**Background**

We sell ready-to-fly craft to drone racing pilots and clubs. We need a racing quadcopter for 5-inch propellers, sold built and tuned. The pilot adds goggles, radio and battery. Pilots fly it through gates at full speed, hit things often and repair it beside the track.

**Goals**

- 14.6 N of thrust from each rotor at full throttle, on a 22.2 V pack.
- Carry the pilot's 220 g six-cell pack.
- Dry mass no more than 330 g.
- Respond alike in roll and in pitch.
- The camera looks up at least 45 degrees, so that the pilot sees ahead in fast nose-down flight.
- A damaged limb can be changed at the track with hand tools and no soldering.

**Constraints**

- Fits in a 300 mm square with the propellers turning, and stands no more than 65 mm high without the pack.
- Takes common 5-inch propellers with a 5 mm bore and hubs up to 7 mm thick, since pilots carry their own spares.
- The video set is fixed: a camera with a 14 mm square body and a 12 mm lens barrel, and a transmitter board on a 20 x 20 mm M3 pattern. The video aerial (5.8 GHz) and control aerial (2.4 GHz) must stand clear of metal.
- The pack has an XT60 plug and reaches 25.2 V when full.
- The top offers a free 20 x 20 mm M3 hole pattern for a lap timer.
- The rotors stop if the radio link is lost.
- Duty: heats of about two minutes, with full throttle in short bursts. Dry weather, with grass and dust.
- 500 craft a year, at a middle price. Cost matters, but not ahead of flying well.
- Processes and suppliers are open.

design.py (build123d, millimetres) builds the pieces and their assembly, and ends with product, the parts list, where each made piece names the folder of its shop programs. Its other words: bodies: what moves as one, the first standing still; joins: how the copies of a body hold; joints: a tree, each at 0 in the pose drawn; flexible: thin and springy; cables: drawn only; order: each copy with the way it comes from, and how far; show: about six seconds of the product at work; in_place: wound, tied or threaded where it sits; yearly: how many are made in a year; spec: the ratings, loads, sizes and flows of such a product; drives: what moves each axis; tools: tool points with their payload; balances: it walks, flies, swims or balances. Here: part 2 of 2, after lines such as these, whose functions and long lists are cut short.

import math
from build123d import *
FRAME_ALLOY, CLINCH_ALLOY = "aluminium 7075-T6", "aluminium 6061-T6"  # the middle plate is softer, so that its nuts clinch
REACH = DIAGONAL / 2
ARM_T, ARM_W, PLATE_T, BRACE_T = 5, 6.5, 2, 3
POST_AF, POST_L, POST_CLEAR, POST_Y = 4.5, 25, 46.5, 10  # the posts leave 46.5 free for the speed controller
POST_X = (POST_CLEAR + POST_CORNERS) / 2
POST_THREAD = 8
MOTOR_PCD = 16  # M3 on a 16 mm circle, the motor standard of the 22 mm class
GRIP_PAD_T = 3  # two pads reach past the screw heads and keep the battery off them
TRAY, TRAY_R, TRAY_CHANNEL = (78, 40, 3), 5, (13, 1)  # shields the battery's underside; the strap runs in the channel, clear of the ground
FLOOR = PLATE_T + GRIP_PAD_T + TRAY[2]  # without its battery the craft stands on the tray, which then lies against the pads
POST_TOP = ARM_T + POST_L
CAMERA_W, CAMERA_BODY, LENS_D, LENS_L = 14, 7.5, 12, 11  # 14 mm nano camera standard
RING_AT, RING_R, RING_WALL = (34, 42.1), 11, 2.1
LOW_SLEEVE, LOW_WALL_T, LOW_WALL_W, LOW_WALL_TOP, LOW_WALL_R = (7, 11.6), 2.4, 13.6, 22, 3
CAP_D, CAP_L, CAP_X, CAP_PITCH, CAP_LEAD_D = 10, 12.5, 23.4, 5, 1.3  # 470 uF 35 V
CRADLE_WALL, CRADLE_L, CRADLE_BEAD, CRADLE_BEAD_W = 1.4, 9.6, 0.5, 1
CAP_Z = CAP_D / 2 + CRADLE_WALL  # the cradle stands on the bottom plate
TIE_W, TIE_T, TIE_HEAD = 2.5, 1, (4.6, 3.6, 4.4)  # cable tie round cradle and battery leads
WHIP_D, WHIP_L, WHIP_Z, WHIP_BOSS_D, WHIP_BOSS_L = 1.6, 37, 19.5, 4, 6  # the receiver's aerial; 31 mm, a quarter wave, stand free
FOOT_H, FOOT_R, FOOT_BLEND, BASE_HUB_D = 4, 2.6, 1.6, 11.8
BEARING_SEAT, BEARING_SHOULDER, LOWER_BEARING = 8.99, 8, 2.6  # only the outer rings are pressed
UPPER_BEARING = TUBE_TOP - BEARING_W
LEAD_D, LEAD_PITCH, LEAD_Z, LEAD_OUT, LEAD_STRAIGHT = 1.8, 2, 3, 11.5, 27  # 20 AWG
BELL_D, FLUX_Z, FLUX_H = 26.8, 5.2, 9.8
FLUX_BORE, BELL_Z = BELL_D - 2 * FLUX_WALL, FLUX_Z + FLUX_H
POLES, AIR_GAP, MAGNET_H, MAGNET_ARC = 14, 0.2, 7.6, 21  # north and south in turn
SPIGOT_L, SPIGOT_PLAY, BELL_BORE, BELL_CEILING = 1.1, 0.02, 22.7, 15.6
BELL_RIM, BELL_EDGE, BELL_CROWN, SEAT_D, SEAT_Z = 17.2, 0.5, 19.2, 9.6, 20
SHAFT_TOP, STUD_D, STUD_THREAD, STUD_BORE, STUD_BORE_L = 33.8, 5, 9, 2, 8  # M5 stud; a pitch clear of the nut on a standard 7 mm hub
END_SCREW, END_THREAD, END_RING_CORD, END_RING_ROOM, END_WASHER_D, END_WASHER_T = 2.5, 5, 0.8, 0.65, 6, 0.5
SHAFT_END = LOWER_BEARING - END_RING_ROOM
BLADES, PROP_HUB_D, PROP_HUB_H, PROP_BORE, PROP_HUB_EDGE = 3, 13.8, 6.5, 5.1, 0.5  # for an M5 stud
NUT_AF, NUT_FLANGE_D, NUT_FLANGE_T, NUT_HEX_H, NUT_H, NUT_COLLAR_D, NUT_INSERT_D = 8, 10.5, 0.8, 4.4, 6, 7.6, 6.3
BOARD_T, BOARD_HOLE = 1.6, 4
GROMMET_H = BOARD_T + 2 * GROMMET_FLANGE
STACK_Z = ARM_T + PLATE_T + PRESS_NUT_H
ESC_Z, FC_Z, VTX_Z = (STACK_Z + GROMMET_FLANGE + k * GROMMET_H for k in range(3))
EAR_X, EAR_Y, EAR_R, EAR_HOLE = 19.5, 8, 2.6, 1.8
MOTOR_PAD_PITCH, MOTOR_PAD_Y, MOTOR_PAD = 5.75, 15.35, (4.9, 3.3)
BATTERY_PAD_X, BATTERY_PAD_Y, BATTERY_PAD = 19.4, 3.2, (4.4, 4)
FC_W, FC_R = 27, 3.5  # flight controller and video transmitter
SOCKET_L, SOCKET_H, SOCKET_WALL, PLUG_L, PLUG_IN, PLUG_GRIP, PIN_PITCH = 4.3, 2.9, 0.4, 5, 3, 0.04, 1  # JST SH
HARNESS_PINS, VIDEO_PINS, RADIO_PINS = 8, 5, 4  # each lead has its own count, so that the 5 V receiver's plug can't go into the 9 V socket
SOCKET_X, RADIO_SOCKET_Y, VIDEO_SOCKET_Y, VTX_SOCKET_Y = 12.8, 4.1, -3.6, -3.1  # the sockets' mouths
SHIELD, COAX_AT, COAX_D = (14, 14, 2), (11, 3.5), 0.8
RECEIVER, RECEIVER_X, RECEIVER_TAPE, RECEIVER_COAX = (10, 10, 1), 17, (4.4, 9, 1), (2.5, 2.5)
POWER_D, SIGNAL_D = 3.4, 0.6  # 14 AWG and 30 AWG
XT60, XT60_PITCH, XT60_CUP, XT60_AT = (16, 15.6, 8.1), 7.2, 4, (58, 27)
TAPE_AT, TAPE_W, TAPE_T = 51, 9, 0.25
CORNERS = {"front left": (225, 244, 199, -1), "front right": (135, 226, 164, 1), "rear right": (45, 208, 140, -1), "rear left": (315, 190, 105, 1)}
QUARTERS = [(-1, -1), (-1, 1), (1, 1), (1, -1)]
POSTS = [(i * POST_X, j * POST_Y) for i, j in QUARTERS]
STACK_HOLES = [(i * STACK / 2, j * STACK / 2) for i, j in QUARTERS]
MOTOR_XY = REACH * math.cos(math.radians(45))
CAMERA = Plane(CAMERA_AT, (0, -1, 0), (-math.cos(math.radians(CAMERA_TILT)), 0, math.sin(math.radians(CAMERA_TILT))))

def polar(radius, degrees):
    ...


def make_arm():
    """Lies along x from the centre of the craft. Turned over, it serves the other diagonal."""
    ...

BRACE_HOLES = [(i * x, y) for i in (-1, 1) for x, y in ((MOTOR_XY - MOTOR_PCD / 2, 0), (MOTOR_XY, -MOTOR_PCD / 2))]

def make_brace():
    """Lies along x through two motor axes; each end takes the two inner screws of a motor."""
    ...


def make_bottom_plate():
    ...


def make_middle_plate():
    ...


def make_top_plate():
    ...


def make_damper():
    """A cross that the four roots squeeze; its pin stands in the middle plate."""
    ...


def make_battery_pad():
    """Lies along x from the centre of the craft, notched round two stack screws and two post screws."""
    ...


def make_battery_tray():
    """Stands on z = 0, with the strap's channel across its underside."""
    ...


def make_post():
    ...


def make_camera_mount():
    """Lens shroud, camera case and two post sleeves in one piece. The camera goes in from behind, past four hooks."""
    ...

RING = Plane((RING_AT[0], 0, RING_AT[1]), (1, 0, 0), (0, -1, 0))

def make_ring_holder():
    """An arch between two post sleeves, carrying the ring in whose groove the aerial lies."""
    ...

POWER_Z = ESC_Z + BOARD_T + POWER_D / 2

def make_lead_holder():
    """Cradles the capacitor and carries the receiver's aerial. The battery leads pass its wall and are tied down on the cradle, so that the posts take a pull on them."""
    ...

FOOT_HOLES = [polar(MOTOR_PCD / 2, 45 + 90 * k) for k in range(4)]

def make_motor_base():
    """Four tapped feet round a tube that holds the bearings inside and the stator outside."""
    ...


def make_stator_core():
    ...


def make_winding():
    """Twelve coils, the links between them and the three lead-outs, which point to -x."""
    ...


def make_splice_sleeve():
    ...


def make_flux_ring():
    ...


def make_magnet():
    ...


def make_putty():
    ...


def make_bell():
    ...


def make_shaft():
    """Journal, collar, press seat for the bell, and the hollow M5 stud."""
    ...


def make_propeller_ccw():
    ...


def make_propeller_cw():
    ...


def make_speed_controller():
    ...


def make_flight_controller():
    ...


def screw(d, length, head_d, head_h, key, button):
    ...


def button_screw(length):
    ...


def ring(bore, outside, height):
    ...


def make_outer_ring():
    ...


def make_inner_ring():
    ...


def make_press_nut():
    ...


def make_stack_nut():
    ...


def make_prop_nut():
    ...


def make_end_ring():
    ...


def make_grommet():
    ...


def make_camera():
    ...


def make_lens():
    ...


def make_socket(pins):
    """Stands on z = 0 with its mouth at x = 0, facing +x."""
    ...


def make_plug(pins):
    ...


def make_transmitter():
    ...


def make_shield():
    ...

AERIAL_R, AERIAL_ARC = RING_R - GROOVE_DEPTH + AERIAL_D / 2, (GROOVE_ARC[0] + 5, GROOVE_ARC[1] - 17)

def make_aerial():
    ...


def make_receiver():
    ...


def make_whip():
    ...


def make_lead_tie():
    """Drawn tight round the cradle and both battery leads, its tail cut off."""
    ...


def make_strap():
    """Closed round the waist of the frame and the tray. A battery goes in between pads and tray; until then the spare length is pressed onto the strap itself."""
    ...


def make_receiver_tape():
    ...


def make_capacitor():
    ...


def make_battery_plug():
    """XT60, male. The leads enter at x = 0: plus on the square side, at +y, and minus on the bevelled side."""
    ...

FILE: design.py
def make_lead_tape():
    """Wound round an arm and the three leads on it."""
    side, top, lead = ARM_W / 2, ARM_T + LEAD_D + 0.1, LEAD_PITCH + LEAD_D / 2
    with BuildSketch() as inside:
        Polygon((-side, 0), (side, 0), (side, ARM_T), (lead, top), (-lead, top), (-side, ARM_T), align=None)
    with BuildPart() as tape:
        with BuildSketch(Plane.YZ):
            add(inside.sketch)
            offset(amount=TAPE_T)
            add(inside.sketch, mode=Mode.SUBTRACT)
        extrude(amount=TAPE_W / 2, both=True)
    return tape.part


# ================================================================ Places
CRAFT = Pos(0, 0, FLOOR)
FLIP = Rot(180, 0, 0)
HEADINGS = [CRAFT * Rot(0, 0, heading) for heading, *_ in CORNERS.values()]
ARMS = [h * Pos(0, 0, ARM_T) * FLIP if k % 2 == 0 else h for k, h in enumerate(HEADINGS)]
MOTORS = [h * Pos(REACH, 0, ARM_T) for h in HEADINGS]
BELLS = [m * Rot(0, 0, bell - heading) for m, (heading, bell, _, _) in zip(MOTORS, CORNERS.values())]
PROPS = [m * Pos(0, 0, SEAT_Z) * Rot(0, 0, blade - heading) for m, (heading, _, blade, _) in zip(MOTORS, CORNERS.values())]
NUTS = [m * Pos(0, 0, SEAT_Z + PROP_HUB_H) for m in MOTORS]
OUTER_SCREWS = [(i * (MOTOR_XY + MOTOR_PCD / 2), j * MOTOR_XY) for i, j in QUARTERS]
BRACES = [CRAFT * Rot(0, 0, turn) * Pos(0, MOTOR_XY, -BRACE_T) for turn in (180, 0)]
WIDE_SOCKETS = [CRAFT * Pos(-SOCKET_X, 0, z + BOARD_T) * Rot(0, 0, 180) for z in (ESC_Z, FC_Z)]
VIDEO_SOCKETS = [CRAFT * Pos(SOCKET_X, y, z + BOARD_T) for y, z in ((VIDEO_SOCKET_Y, FC_Z), (VTX_SOCKET_Y, VTX_Z))]
RADIO_SOCKET = CRAFT * Pos(SOCKET_X, RADIO_SOCKET_Y, FC_Z + BOARD_T)
RECEIVER_PLACE = CRAFT * Pos(RECEIVER_X, 0, RECEIVER_TAPE[2])
WHIP_AT = (POST_X - LOW_WALL_T / 2, 0, WHIP_Z)
TIE_X = CAP_X + CRADLE_L - CRADLE_BEAD_W - TIE_W / 2
PLUG_PLACE = Pos(*XT60_AT, XT60[2] / 2) * Rot(0, 0, 45)

if __name__ == "__main__":
    arm, brace, post, battery_pad = make_arm(), make_brace(), make_post(), make_battery_pad()
    base, core, winding, flux_ring, magnet, bell, shaft = make_motor_base(), make_stator_core(), make_winding(), make_flux_ring(), make_magnet(), make_bell(), make_shaft()
    outer_ring, inner_ring, splice_sleeve, putty = make_outer_ring(), make_inner_ring(), make_splice_sleeve(), make_putty()
    end_ring, end_washer, end_screw = make_end_ring(), ring(END_SCREW + 0.2, END_WASHER_D, END_WASHER_T), screw(END_SCREW, 4, 4.7, 1.4, 1.5, True)
    cw, ccw, prop_nut, nut_insert = make_propeller_cw(), make_propeller_ccw(), make_prop_nut(), ring(STUD_D, NUT_INSERT_D, NUT_H - NUT_HEX_H)
    m3x8, m3x12, m3x30, top_screw = button_screw(8), button_screw(12), button_screw(30), screw(3, 8, 5.5, 3, 2.5, False)
    press_nut, stack_nut, grommet, lead_tape = make_press_nut(), make_stack_nut(), make_grommet(), make_lead_tape()
    wide_socket, wide_plug, video_socket, video_plug = make_socket(HARNESS_PINS), make_plug(HARNESS_PINS), make_socket(VIDEO_PINS), make_plug(VIDEO_PINS)
    assembly = Compound(children=[
        CRAFT * Pos(0, 0, -PLATE_T) * make_bottom_plate(),  # Bottom plate-1
        *[place * arm for place in ARMS],  # Arm
        CRAFT * make_damper(),  # Damper-1
        CRAFT * Pos(0, 0, ARM_T) * make_middle_plate(),  # Middle plate-1
        *[CRAFT * Pos(x, y, ARM_T + PLATE_T) * press_nut for x, y in STACK_HOLES],  # Press nut
        *[CRAFT * Pos(x, y, -PLATE_T) * FLIP * m3x30 for x, y in STACK_HOLES],  # Stack screw
        *[CRAFT * Pos(x, y, ARM_T) * Rot(0, 0, 30) * post for x, y in POSTS],  # Post
        *[CRAFT * Pos(x, y, -PLATE_T) * FLIP * m3x12 for x, y in POSTS],  # Post screw
        CRAFT * Pos(0, 0, POST_TOP) * make_top_plate(),  # Top plate-1
        *[CRAFT * Pos(x, y, POST_TOP + PLATE_T) * top_screw for x, y in POSTS],  # Top screw
        *[place * brace for place in BRACES],  # Brace
        *[place * Pos(x, y) * FLIP * m3x12 for place in BRACES for x, y in BRACE_HOLES],  # Brace screw
        *[CRAFT * Pos(x, y) * FLIP * m3x8 for x, y in OUTER_SCREWS],  # Motor screw
        *[Pos(0, 0, TRAY[2]) * Rot(0, 0, turn) * battery_pad for turn in (180, 0)],  # Battery pad
        CRAFT * Pos(0, 0, -FLOOR) * make_battery_tray(),  # Battery tray-1
        CRAFT * make_strap(),  # Battery strap-1
        *[m * base for m in MOTORS],  # Motor base
        *[m * core for m in MOTORS],  # Stator core
        *[m * winding for m in MOTORS],  # Stator winding
        *[m * splice_sleeve for m in MOTORS],  # Splice sleeve
        *[m * Pos(0, 0, z) * outer_ring for m in MOTORS for z in (LOWER_BEARING, UPPER_BEARING)],  # Bearing outer ring
        *[m * Pos(0, 0, z) * inner_ring for m in MOTORS for z in (LOWER_BEARING, UPPER_BEARING)],  # Bearing inner ring
        *[b * shaft for b in BELLS],  # Motor shaft
        *[b * bell for b in BELLS],  # Motor bell
        *[b * Pos(0, 0, FLUX_Z) * flux_ring for b in BELLS],  # Flux ring
        *[b * Pos(0, 0, BELL_Z - SPIGOT_L - MAGNET_H) * Rot(0, 0, k * 360 / POLES) * magnet for b in BELLS for k in range(POLES)],  # Magnet
        *[b * Pos(0, 0, FLUX_Z) * putty for b in BELLS],  # Balancing putty
        *[m * Pos(0, 0, SHAFT_END + END_RING_ROOM / 2) * end_ring for m in MOTORS],  # Shaft O-ring
        *[m * Pos(0, 0, SHAFT_END - END_WASHER_T) * end_washer for m in MOTORS],  # Shaft washer
        *[m * Pos(0, 0, SHAFT_END - END_WASHER_T) * FLIP * end_screw for m in MOTORS],  # Shaft screw
        *[place * cw for place in PROPS[0::2]],  # Clockwise propeller
        # The other diagonal has the opposite hand, or the craft could not hold its heading
        *[place * ccw for place in PROPS[1::2]],  # Anticlockwise propeller
        *[place * prop_nut for place in NUTS],  # Propeller nut
        *[place * Pos(0, 0, NUT_HEX_H) * nut_insert for place in NUTS],  # Nut insert
        *[h * Pos(TAPE_AT, 0) * lead_tape for h in HEADINGS],  # Lead tape
        CRAFT * make_camera_mount(),  # Camera mount-1
        CRAFT * CAMERA.location * make_camera(),  # Camera-1
        CRAFT * CAMERA.location * make_lens(),  # Camera lens-1
        CRAFT * make_ring_holder(),  # Ring holder-1
        CRAFT * RING.location * Rot(0, 0, AERIAL_ARC[0]) * make_aerial(),  # Video aerial-1
        CRAFT * make_lead_holder(),  # Lead holder-1
        CRAFT * Pos(CAP_X, 0, CAP_Z) * Rot(0, 90, 0) * make_capacitor(),  # Capacitor-1
        CRAFT * Pos(TIE_X, 0, CAP_Z) * make_lead_tie(),  # Lead tie-1
        CRAFT * Pos(WHIP_AT) * Rot(0, 90, 0) * make_whip(),  # Receiver aerial-1
        CRAFT * Pos(0, 0, ESC_Z) * make_speed_controller(),  # Speed controller-1
        CRAFT * Pos(0, 0, FC_Z) * make_flight_controller(),  # Flight controller-1
        CRAFT * Pos(0, 0, VTX_Z) * make_transmitter(),  # Video transmitter-1
        CRAFT * Pos(0, 0, VTX_Z + BOARD_T) * make_shield(),  # Transmitter shield-1
        *[CRAFT * Pos(x, y, STACK_Z + k * GROMMET_H) * grommet for k in range(3) for x, y in STACK_HOLES],  # Grommet
        *[CRAFT * Pos(x, y, STACK_Z + 3 * GROMMET_H) * stack_nut for x, y in STACK_HOLES],  # Stack nut
        *[place * wide_socket for place in WIDE_SOCKETS],  # Harness socket
        *[place * wide_plug for place in WIDE_SOCKETS],  # Harness plug
        *[place * video_socket for place in VIDEO_SOCKETS],  # Video socket
        *[place * video_plug for place in VIDEO_SOCKETS],  # Video plug
        RADIO_SOCKET * make_socket(RADIO_PINS),  # Serial socket-1
        RADIO_SOCKET * make_plug(RADIO_PINS),  # Serial plug-1
        RECEIVER_PLACE * make_receiver(),  # Receiver-1
        CRAFT * Pos(RECEIVER_X - (RECEIVER[0] - RECEIVER_TAPE[0]) / 2, 0) * make_receiver_tape(),  # Receiver tape-1
        PLUG_PLACE * make_battery_plug(),  # Battery plug-1
    ])


# ================================================================ Wiring
def cable(d, finish, place, *way):
    """A cable on the frame through (point, direction) pairs, which are given at a place."""
    turn = Location((0, 0, 0), place.orientation)
    spot = lambda frame, v: [round(c, 2) for c in (frame * Pos(*v)).position]
    return {"d": d, "finish": finish, "through": [["frame", spot(place, p), spot(turn, Vector(*t).normalized())] for p, t in way]}


def motor_lead(corner, k):
    """From a winding along its arm, then up to the k-th pad from the middle of that side."""
    i, j = QUARTERS[corner]
    side, lying, inward = (1 - k) * LEAD_PITCH, ARM_T + LEAD_D / 2 + 0.05, (-1, -1, 0)
    on_arm = lambda r, z: ((r - side) / math.sqrt(2), (r + side) / math.sqrt(2), z)
    pad = ((k + 0.5) * MOTOR_PAD_PITCH + 0.6, MOTOR_PAD_Y + 0.6, ESC_Z + BOARD_T + LEAD_D / 2)
    rise = [[((14.5, 23.2, 10.6), (-1, -0.35, 0.35))], [((17.6, 21.4, 10.6), (-1, -0.5, 0.4))], []][k]
    way = [(on_arm(REACH - LEAD_OUT, ARM_T + LEAD_Z), inward), (on_arm(REACH - LEAD_STRAIGHT, ARM_T + LEAD_Z), inward), (on_arm(TAPE_AT + TAPE_W / 2 + 1, lying), inward),
           (on_arm(TAPE_AT - TAPE_W / 2 - 1, lying), inward), *rise, (pad, inward)]
    return cable(LEAD_D, "black rubber", CRAFT, *[((i * p[0], j * p[1], p[2]), (i * t[0], j * t[1], t[2])) for p, t in way])


def jumper(lower, upper, pin, pins, finish):
    """One wire from a plug to the plug on the board above it."""
    x, y, z, r = PLUG_L - PLUG_IN, (pin - (pins - 1) / 2) * PIN_PITCH, SOCKET_H / 2, GROMMET_H / 2
    aside = (lower.inverse() * upper).position.Y
    return cable(SIGNAL_D, finish, lower, ((x, y, z), (1, 0, 0)), ((x + r, y + aside / 2, z + r), (0, aside, 2 * r)), ((x, y + aside, z + 2 * r), (-1, 0, 0)))


def battery_lead(j, finish):
    """From its pad through the holder's wall and the tie, then down to the plug, which lies beside the rear right arm."""
    y, cup = j * BATTERY_PAD_Y, (CRAFT.inverse() * PLUG_PLACE * Pos(-XT60_CUP, j * XT60_PITCH / 2)).position
    return cable(POWER_D, finish, CRAFT, ((BATTERY_PAD_X, y, POWER_Z), (1, 0, 0)), ((CAP_X + CRADLE_L, y, POWER_Z), (1, 0, 0)),
                 ((cup.X - 7, y + 9, POWER_Z - 6), (0.5, 1, -1)), (tuple(cup), (1, 1, 0)))


def capacitor_lead(j, finish):
    """Stranded and insulated, so that the board floats free: from a clipped leg up to the underside of a battery pad."""
    return cable(CAP_LEAD_D, finish, CRAFT, ((CAP_X, j * CAP_PITCH / 2, CAP_Z), (-1, 0, 0)), ((BATTERY_PAD_X, j * CAP_PITCH / 2, ESC_Z), (0, 0, 1)))


def receiver_wire(pin, finish):
    """One of four wires side by side: from the flight controller's plug, round the speed controller's ear, to a pad of the receiver."""
    wide, close = (pin - 1.5) * PIN_PITCH, (pin - 1.5) * (SIGNAL_D + 0.05)
    x, pad = EAR_X - close, (RECEIVER_X - 3.5, wide - 2.8, RECEIVER_TAPE[2] + RECEIVER[2] + SIGNAL_D / 2)
    return cable(SIGNAL_D, finish, CRAFT, ((PLUG_X, RADIO_SOCKET_Y + wide, PLUG_Z), (1, 0, 0)), ((x, 8.6, PLUG_Z), (0, 1, 0)), ((x, 13.9, 13.3), (0, 0, -1)), ((x, 8, 7.6), (0, -1, -0.2)),
                 ((RECEIVER_X - 0.8 * close, 0.6 * close - 1, 3.8), (-0.8, -1, -0.6)), (pad, (-1, 0, -0.2)))


PLUG_X, PLUG_Z = SOCKET_X + PLUG_L - PLUG_IN, FC_Z + BOARD_T + SOCKET_H / 2
AERIAL_FOOT = (RING_AT[0] + polar(AERIAL_R, AERIAL_ARC[1])[0], 0, RING_AT[1] + polar(AERIAL_R, AERIAL_ARC[1])[1])
CAMERA_OUT = tuple(CAMERA.from_local_coords((0, CAMERA_W / 2, 0.7 - LENS_L - CAMERA_BODY)))
WIRE_COLOURS = ["red rubber", "black rubber", "yellow rubber", "green rubber", "white rubber", "white rubber", "white rubber", "white rubber"]

# Rails. Battery: the pilot's six-cell pack, 22.2 V (25.2 V full), 47 A steady and 134 A in bursts, by XT60 plug and two 14 AWG leads
#   to the pads on top of the speed controller; the 470 uF capacitor goes to their undersides. Pulling the plug isolates; the radio's arming switch, or loss of the link, stops the bridges.
#   A racer has no fuse: the bridges trip at 150 A in all, and the flight controller measures the pack's voltage and current, and warns the pilot.
# 3.3 V, 0.15 A: step-down converter on the speed controller, for its four motor processors and the current amplifier.
# 9 V, 0.6 A: step-down converter on the flight controller, by a five-wire lead (9 V, ground, two serial lines, signal ground) to the video transmitter, which feeds the camera by its MIPI lead.
# 5 V, 0.3 A: step-down converter on the flight controller, or USB, each through its own diode; by a four-wire serial lead to the receiver; 3.3 V for processor and gyro is regulated from it.
# Motors: each has a bridge of six 40 V MOSFETs of 1.4 milliohm (33.5 A peak) and three 20 AWG leads. The bridge brakes it;
#   three comparators, which hold the back-EMF on the same leads against a star point, stand for an encoder. The open board is cooled by the air of the flight.
# USB, for setting up: a diode array at the socket takes static discharge off both data lines and the 5 V pin.
# Harness, eight wires: battery, ground, current, telemetry and the four motor signals.
# Aerials: a coaxial lead from the transmitter to the dipole in the ring, and one from the receiver to the whip behind the rear posts.
# Motor leads beyond their straight start, and all other wires
cables = [
    *[motor_lead(corner, k) for corner in range(4) for k in range(3)],
    battery_lead(1, "red rubber"), battery_lead(-1, "black rubber"),
    capacitor_lead(1, "red rubber"), capacitor_lead(-1, "black rubber"),
    *[jumper(*WIDE_SOCKETS, pin, HARNESS_PINS, WIRE_COLOURS[pin]) for pin in range(HARNESS_PINS)],
    *[jumper(*VIDEO_SOCKETS, pin, VIDEO_PINS, WIRE_COLOURS[pin]) for pin in range(VIDEO_PINS)],
    *[receiver_wire(pin, WIRE_COLOURS[pin]) for pin in range(RADIO_PINS)],
    cable(COAX_D, "black rubber", CRAFT, ((RECEIVER_X + RECEIVER_COAX[0], RECEIVER_COAX[1] + 1.25, RECEIVER_TAPE[2] + RECEIVER[2] + 1.2), (0, 1, 0)), ((21, 9.5, 5.6), (0.2, 1, 0.8)),
          ((21.5, 13.5, 13), (0, 0, 1)), ((21.5, 7.5, WHIP_Z), (0, -1, 0)), ((21.5, 3.2, WHIP_Z), (0, -1, 0)), (WHIP_AT, (1, 0, 0))),
    cable(0.9, "black rubber", CRAFT, (CAMERA_OUT, tuple(CAMERA.y_dir)), ((-16.1, 5.4, 22.4), (0, 1, 0)), ((-17.5, 9, 25.4), (-0.4, 0, 1)), ((-19, 5.5, 28.2), (0, -1, 0)),
          ((-18, -0.5, 26.2), (0.5, -1, -0.7)), ((-FC_W / 2, -3, VTX_Z + 1.5 * BOARD_T), (1, 0, 0))),  # with slack to unplug it
    cable(COAX_D, "black rubber", CRAFT, ((COAX_AT[0] + 1.25, COAX_AT[1], VTX_Z + BOARD_T + 1.2), (1, 0, 0)), ((21, 1, 26.2), (1, -0.4, 0.7)), ((23.9, 0, 32), (0.2, 0, 1)),
          (AERIAL_FOOT, (math.cos(math.radians(AERIAL_ARC[1] - 90)), 0, math.sin(math.radians(AERIAL_ARC[1] - 90))))),
]


# ================================================================ Product
def copies(name, count, first=1):
    return [f"{name}-{first + k}" for k in range(count)]


def thread(male, d, pitch, start, end):
    return {"male": male, "d": d, "pitch": pitch, "from": list(start), "to": list(end)}


def put(names, way=(0, 0, 1), travel=40):
    return {"put": names if isinstance(names, list) else [names], "from": list(way), "travel": travel}


BELOW = (0, 0, -1)
PROPELLERS = ["Clockwise propeller-1", "Anticlockwise propeller-1", "Clockwise propeller-2", "Anticlockwise propeller-2"]


def rotor_body(n):
    single = ("Motor shaft", "Motor bell", "Flux ring", "Balancing putty", "Shaft O-ring", "Shaft washer", "Shaft screw", "Propeller nut", "Nut insert")
    return [f"{name}-{n}" for name in single] + copies("Magnet", POLES, POLES * (n - 1) + 1) + copies("Bearing inner ring", 2, 2 * n - 1) + [PROPELLERS[n - 1]]


def motor_joins(n):
    return [[f"Stator core-{n}", f"Motor base-{n}", "glue"], [f"Flux ring-{n}", f"Motor bell-{n}", "glue"], [f"Motor shaft-{n}", f"Motor bell-{n}", "press"], [f"Nut insert-{n}", f"Propeller nut-{n}", "crimp"],
            *[[outer, f"Motor base-{n}", "press"] for outer in copies("Bearing outer ring", 2, 2 * n - 1)],
            [f"Shaft screw-{n}", f"Motor shaft-{n}", "glue"],  # thread locker; the screw only keeps the shaft in its bearings
            *[[m, f"Flux ring-{n}", "glue"] for m in copies("Magnet", POLES, POLES * (n - 1) + 1) + [f"Balancing putty-{n}"]]]


def motor_steps(n):
    """The rotor is spun on a balancing machine and puttied to grade G6.3 (0.03 g mm); then it slides into its bearings by hand."""
    bearing = lambda k: [f"Bearing outer ring-{k}", f"Bearing inner ring-{k}"]
    return [{"group": f"rotor {n}", "steps": [{"put": [f"Motor bell-{n}"]}, put(f"Motor shaft-{n}", BELOW), put(f"Flux ring-{n}", BELOW), put(copies("Magnet", POLES, POLES * (n - 1) + 1), BELOW),
                                              {"put": [f"Balancing putty-{n}"], "in_place": "poured"}]},
            {"group": f"motor {n}", "steps": [{"put": [f"Motor base-{n}"]}, put(bearing(2 * n - 1), BELOW), put(bearing(2 * n)), put([f"Stator core-{n}", f"Stator winding-{n}", f"Splice sleeve-{n}"]),
                                              put(f"@rotor {n}"), put(f"Shaft O-ring-{n}", BELOW), put(f"Shaft washer-{n}", BELOW), put(f"Shaft screw-{n}", BELOW)]},
            put(f"@motor {n}"), put(f"Motor screw-{n}", BELOW)]


def board_steps(level, board, sockets):
    """A board takes its sockets and grommets, and slides down the long screws."""
    return [{"group": f"board {level}", "steps": [{"put": board}, put(sockets), put(copies("Grommet", 4, 4 * level + 1))]}, put(f"@board {level}")]


FRAME = {"material": FRAME_ALLOY, "finish": "#242426 anodised"}
SOFT = {"material": "TPU", "finish": "#3d8ede plastic"}
BLACK_STEEL = {"finish": "blackened steel"}
STATOR = "wound stator 2207 of a frameless brushless outrunner motor, 12 slots, 1900 KV, 25.2 V 33.5 A"
LOCK_NUT = "flanged nylon-insert lock nut M5, low, aluminium"
CAMERA_UNIT = "digital nano FPV camera 14 x 14, MIPI, 3.3 V 0.5 W"
VTX_UNIT = "digital video transmitter 5.8 GHz 200 mW, 20 x 20, 7 to 13 V 4 W"
TURN = 3600

product = {
    "name": "5-inch FPV racing quadcopter",
    "yearly": 500,
    "balances": True,
    "pieces": {
        "Bottom plate": {"folder": "bottom_plate", **FRAME},
        "Middle plate": {"folder": "middle_plate", **FRAME, "material": CLINCH_ALLOY},
        "Top plate": {"folder": "top_plate", **FRAME},
        "Arm": {"folder": "arm", **FRAME},
        "Brace": {"folder": "brace", **FRAME},
        "Damper": {"folder": "damper", **SOFT},
        "Battery pad": {"folder": "battery_pad", "material": "rubber EPDM", "finish": "black rubber"},
        "Battery tray": {"folder": "battery_tray", "material": "PC", "finish": "black plastic"},
        "Post": {"folder": "post", "material": "aluminium 6061-T6", "finish": "#4a4a4c anodised",
                 "threads": [thread(False, 3, 0.5, (0, 0, 0), (0, 0, POST_THREAD)), thread(False, 3, 0.5, (0, 0, POST_L), (0, 0, POST_L - POST_THREAD))]},
        "Camera mount": {"folder": "camera_mount", **SOFT},
        "Ring holder": {"folder": "ring_holder", **SOFT},
        "Lead holder": {"folder": "lead_holder", **SOFT},
        "Motor base": {"folder": "motor_base", "material": "aluminium 7075-T6", "finish": "black anodised",
                       "threads": [thread(False, 3, 0.5, (x, y, 0), (x, y, FOOT_H)) for x, y in FOOT_HOLES]},
        "Motor bell": {"folder": "motor_bell", "material": "aluminium 6061-T6", "finish": "black anodised"},
        "Flux ring": {"folder": "flux_ring", "material": "mild steel S235", "finish": "black paint"},
        "Motor shaft": {"folder": "motor_shaft", "material": "stainless steel 420", "finish": "stainless steel",
                        "threads": [thread(True, STUD_D, 0.8, (0, 0, SHAFT_TOP), (0, 0, SHAFT_TOP - STUD_THREAD)), thread(False, END_SCREW, 0.45, (0, 0, SHAFT_END), (0, 0, SHAFT_END + END_THREAD))]},
        "Clockwise propeller": {"folder": "propeller_cw", "material": "PC", "finish": "clear"},
        "Anticlockwise propeller": {"folder": "propeller_ccw", "material": "PC", "finish": "clear"},
        "Speed controller": {"folder": "speed_controller", "material": "FR4", "finish": "black plastic"},
        "Flight controller": {"folder": "flight_controller", "material": "FR4", "finish": "black plastic"},
        "Stator core": {"bought": STATOR, "material": "electrical steel M270-35A", "finish": "steel", "grams": 8.4},
        "Stator winding": {"bought": STATOR, "material": "copper", "finish": "copper", "grams": 5.5},
        "Splice sleeve": {"bought": STATOR, "material": "PVC", "finish": "black plastic", "grams": 0.04},
        "Balancing putty": {"bought": "two-part epoxy balancing putty", "material": "epoxy", "finish": "blue plastic", "grams": 0.02},
        "Magnet": {"bought": "arc magnet N52SH 7.6 x 4.4 x 1, nickel plated", "material": "neodymium", "finish": "nickel", "grams": 0.24},
        "Bearing outer ring": {"bought": "BEARING 684"},
        "Bearing inner ring": {"bought": "BEARING 684"},
        "Shaft O-ring": {"bought": "ORING 4x0.8"},
        "Shaft washer": {"bought": "ISO7089 M2.5"},
        "Shaft screw": {"bought": "ISO7380 M2.5x4", **BLACK_STEEL},
        "Propeller nut": {"bought": LOCK_NUT, "material": "aluminium 7075-T6", "finish": "black anodised", "grams": 0.6, "threads": [thread(False, STUD_D, 0.8, (0, 0, 0), (0, 0, NUT_HEX_H))]},
        "Nut insert": {"bought": LOCK_NUT, "material": "PA6", "finish": "#c4cdf5 plastic", "grams": 0.02},
        "Press nut": {"bought": "CLINCH M3"},
        "Stack screw": {"bought": "ISO7380 M3x30", **BLACK_STEEL},
        "Post screw": {"bought": "ISO7380 M3x12", **BLACK_STEEL},
        "Brace screw": {"bought": "ISO7380 M3x12", **BLACK_STEEL},
        "Motor screw": {"bought": "ISO7380 M3x8", **BLACK_STEEL},
        "Top screw": {"bought": "ISO4762 M3x8", "finish": "#77777a steel"},
        "Stack nut": {"bought": "nylon hexagon nut M3", "material": "PA6", "finish": "black plastic", "grams": 0.05, "threads": [thread(False, 3, 0.5, (0, 0, 0), (0, 0, 2.4))]},
        "Grommet": {"bought": "silicone soft-mount grommet M3 for a 4 mm hole, 1.6 mm board, 6.2 mm long", "material": "silicone", "finish": "black rubber", "grams": 0.09},
        "Lead tape": {"bought": "cloth harness tape 9 mm", "material": "fabric", "finish": "black fabric", "grams": 0.06, "flexible": True},
        "Lead tie": {"bought": "cable tie 2.5 x 100", "material": "PA6", "finish": "black plastic", "grams": 0.2, "flexible": True},
        "Battery strap": {"bought": "double-sided hook-and-loop battery strap 12 x 250", "material": "fabric", "finish": "black fabric", "grams": 2.3, "flexible": True},
        "Camera": {"bought": CAMERA_UNIT, "material": "ABS", "finish": "#2b2b2b plastic", "grams": 4.2},
        "Camera lens": {"bought": CAMERA_UNIT, "material": "glass", "finish": "#202024 chrome", "grams": 0.3},
        "Video transmitter": {"bought": VTX_UNIT, "material": "FR4", "finish": "black plastic", "grams": 4.5},

        "Transmitter shield": {"bought": VTX_UNIT, "material": "nickel silver", "finish": "#2b2b2b paint", "grams": 0.8},
        "Video aerial": {"bought": "dipole aerial 5.8 GHz on a U.FL coaxial lead", "material": "copper", "finish": "black rubber", "grams": 0.08, "flexible": True},
        "Receiver": {"bought": "radio receiver 2.4 GHz 10 x 10 with U.FL socket, 5 V 0.3 W", "material": "FR4", "finish": "black plastic", "grams": 0.5},
        "Receiver aerial": {"bought": "quarter-wave whip aerial 2.4 GHz on a U.FL coaxial lead", "material": "copper", "finish": "black rubber", "grams": 0.3, "flexible": True},
        "Receiver tape": {"bought": "double-sided foam tape 1 mm", "material": "foam", "finish": "dark grey foam", "grams": 0.02},
        "Capacitor": {"bought": "low-ESR capacitor 470 uF 35 V, 10 x 12.5", "material": "aluminium", "finish": "black plastic", "grams": 1.7},
        "Battery plug": {"bought": "XT60 battery plug, male, 60 A", "material": "PA6", "finish": "black plastic", "grams": 3.6},
        "Harness socket": {"bought": "JST SH socket, 8 pins, side entry", "material": "PA6", "finish": "#e8e4d8 plastic", "grams": 0.15},
        "Harness plug": {"bought": "JST SH plug, 8 pins", "material": "PA6", "finish": "white plastic", "grams": 0.08},
        "Video socket": {"bought": "JST SH socket, 5 pins, side entry", "material": "PA6", "finish": "#e8e4d8 plastic", "grams": 0.1},
        "Video plug": {"bought": "JST SH plug, 5 pins", "material": "PA6", "finish": "white plastic", "grams": 0.06},
        "Serial socket": {"bought": "JST SH socket, 4 pins, side entry", "material": "PA6", "finish": "#e8e4d8 plastic", "grams": 0.09},
        "Serial plug": {"bought": "JST SH plug, 4 pins", "material": "PA6", "finish": "white plastic", "grams": 0.05},
    },
    "bodies": {"frame": ["Bottom plate-1"], **{f"{name} rotor": rotor_body(n) for n, name in enumerate(CORNERS, 1)}},
    "joins": [
        *[join for n in range(1, 5) for join in motor_joins(n)],
        *[[nut, "Middle plate-1", "press"] for nut in copies("Press nut", 4)],
        *[[f"Lead tape-{n}", f"Arm-{n}", "glue"] for n in range(1, 5)],
        *[["Camera mount-1", p, "press"] for p in copies("Post", 2)],
        *[[holder, p, "press"] for holder in ("Ring holder-1", "Lead holder-1") for p in copies("Post", 2, 3)],
        ["Camera-1", "Camera mount-1", "snap"], ["Capacitor-1", "Lead holder-1", "press"], ["Video aerial-1", "Ring holder-1", "press"], ["Receiver aerial-1", "Lead holder-1", "press"],
        ["Lead tie-1", "Lead holder-1", "tie"], ["Battery strap-1", "Middle plate-1", "tie"], ["Battery strap-1", "Battery tray-1", "tie"],
        *[[pad, "Bottom plate-1", "glue"] for pad in copies("Battery pad", 2)], ["Receiver tape-1", "Bottom plate-1", "glue"], ["Receiver-1", "Receiver tape-1", "glue"],
        ["Harness socket-1", "Speed controller-1", "solder"], ["Harness socket-2", "Flight controller-1", "solder"],
        ["Serial socket-1", "Flight controller-1", "solder"], ["Video socket-1", "Flight controller-1", "solder"], ["Video socket-2", "Video transmitter-1", "solder"],
        *[[f"Harness plug-{n}", f"Harness socket-{n}", "press"] for n in (1, 2)],
        *[[f"Video plug-{n}", f"Video socket-{n}", "press"] for n in (1, 2)], ["Serial plug-1", "Serial socket-1", "press"],
    ],
    "joints": [{"name": name, "type": "hinge", "on": "frame", "moves": f"{name} rotor", "at": list(m.position), "axis": [0, 0, 1]} for name, m in zip(CORNERS, MOTORS)],
    # 1900 KV gives 0.005 N m an ampere: 0.06 N m at 11.8 A and 0.17 N m at 33.5 A; 30,000 rpm under load.
    "drives": [{"joint": name, "by": [f"Stator core-{n}", f"Flux ring-{n}"], "rated": 0.06, "peak": 0.17, "speed": 180000, "brake": False} for n, name in enumerate(CORNERS, 1)],
    # The pilot's pack lies between the pads and the tray. The strap holds it, and its lead and the plug too, out of the propellers' reach.
    "tools": [{"on": "Bottom plate-1", "at": [0, 0, FLOOR - PLATE_T - GRIP_PAD_T], "payload_kg": 0.22}],
    "cables": cables,
    "order": [
        {"put": ["Bottom plate-1"]}, put("Damper-1"),
        *[put(f"Arm-{n}", (*polar(1, heading), 0)) for n, (heading, *_) in enumerate(CORNERS.values(), 1)],
        {"group": "clamp plate", "steps": [{"put": ["Middle plate-1"]}, put(copies("Press nut", 4))]}, put("@clamp plate"), put(copies("Stack screw", 4), BELOW),
        put(copies("Post", 4)), put(copies("Post screw", 4), BELOW), put(copies("Battery pad", 2), BELOW), put("Battery tray-1", BELOW), {"put": ["Battery strap-1"], "in_place": "wound"},
        *[step for n in range(1, 5) for step in motor_steps(n)],
        put(copies("Brace", 2), BELOW), put(copies("Brace screw", 8), BELOW),
        put("Receiver tape-1"), put("Receiver-1"),
        # Battery and capacitor leads are soldered to the speed controller on the bench; holder and board then go down posts and screws together.
        {"group": "capacitor", "steps": [{"put": ["Lead holder-1"]}, put("Capacitor-1", (1, 0, 0)), put("Receiver aerial-1", (-1, 0, 0))]}, put("@capacitor"),
        *board_steps(0, ["Speed controller-1"], ["Harness socket-1"]), put("Harness plug-1", (-1, 0, 0), 6),
        {"put": copies("Lead tape", 4), "in_place": "wound"}, put("Battery plug-1"), {"put": ["Lead tie-1"], "in_place": "tied"},
        *board_steps(1, ["Flight controller-1"], ["Harness socket-2", "Video socket-1", "Serial socket-1"]), put("Harness plug-2", (-1, 0, 0), 6), put(["Video plug-1", "Serial plug-1"], (1, 0, 0), 6),
        *board_steps(2, ["Video transmitter-1", "Transmitter shield-1"], ["Video socket-2"]), put("Video plug-2", (1, 0, 0), 6), put(copies("Stack nut", 4)),
        {"group": "camera", "steps": [{"put": ["Camera mount-1"]}, put(["Camera-1", "Camera lens-1"], tuple(-CAMERA.z_dir))]}, put("@camera"),
        {"group": "ring", "steps": [{"put": ["Ring holder-1"]}, put("Video aerial-1", (-1, 0, 1), 20)]}, put("@ring"),
        put("Top plate-1"), put(copies("Top screw", 4)),
        put(PROPELLERS), *[put([f"Propeller nut-{n}", f"Nut insert-{n}"]) for n in range(1, 5)],
    ],
    "show": [
        *[{"move": {name: sense * 360}, "seconds": 0.6} for name, (*_, sense) in CORNERS.items()],
        {"move": {name: sense * 1080 for name, (*_, sense) in CORNERS.items()}, "seconds": 1.5, "steady": True},
        {"move": {name: sense * TURN for name, (*_, sense) in CORNERS.items()}, "seconds": 2.5, "steady": True},
    ],
    "spec": {
        "grams": 281,
        "volts": 22.2,
        "loads": [{"on": f"Motor base-{n}", "newtons": 14.6, "way": [0, 0, 1], "at": list(m.position)} for n, m in enumerate(MOTORS, 1)],  # full thrust
        "mates": [["Top plate-1", "holes 20"], ["Motor shaft-1", "M5"]],
    },
}
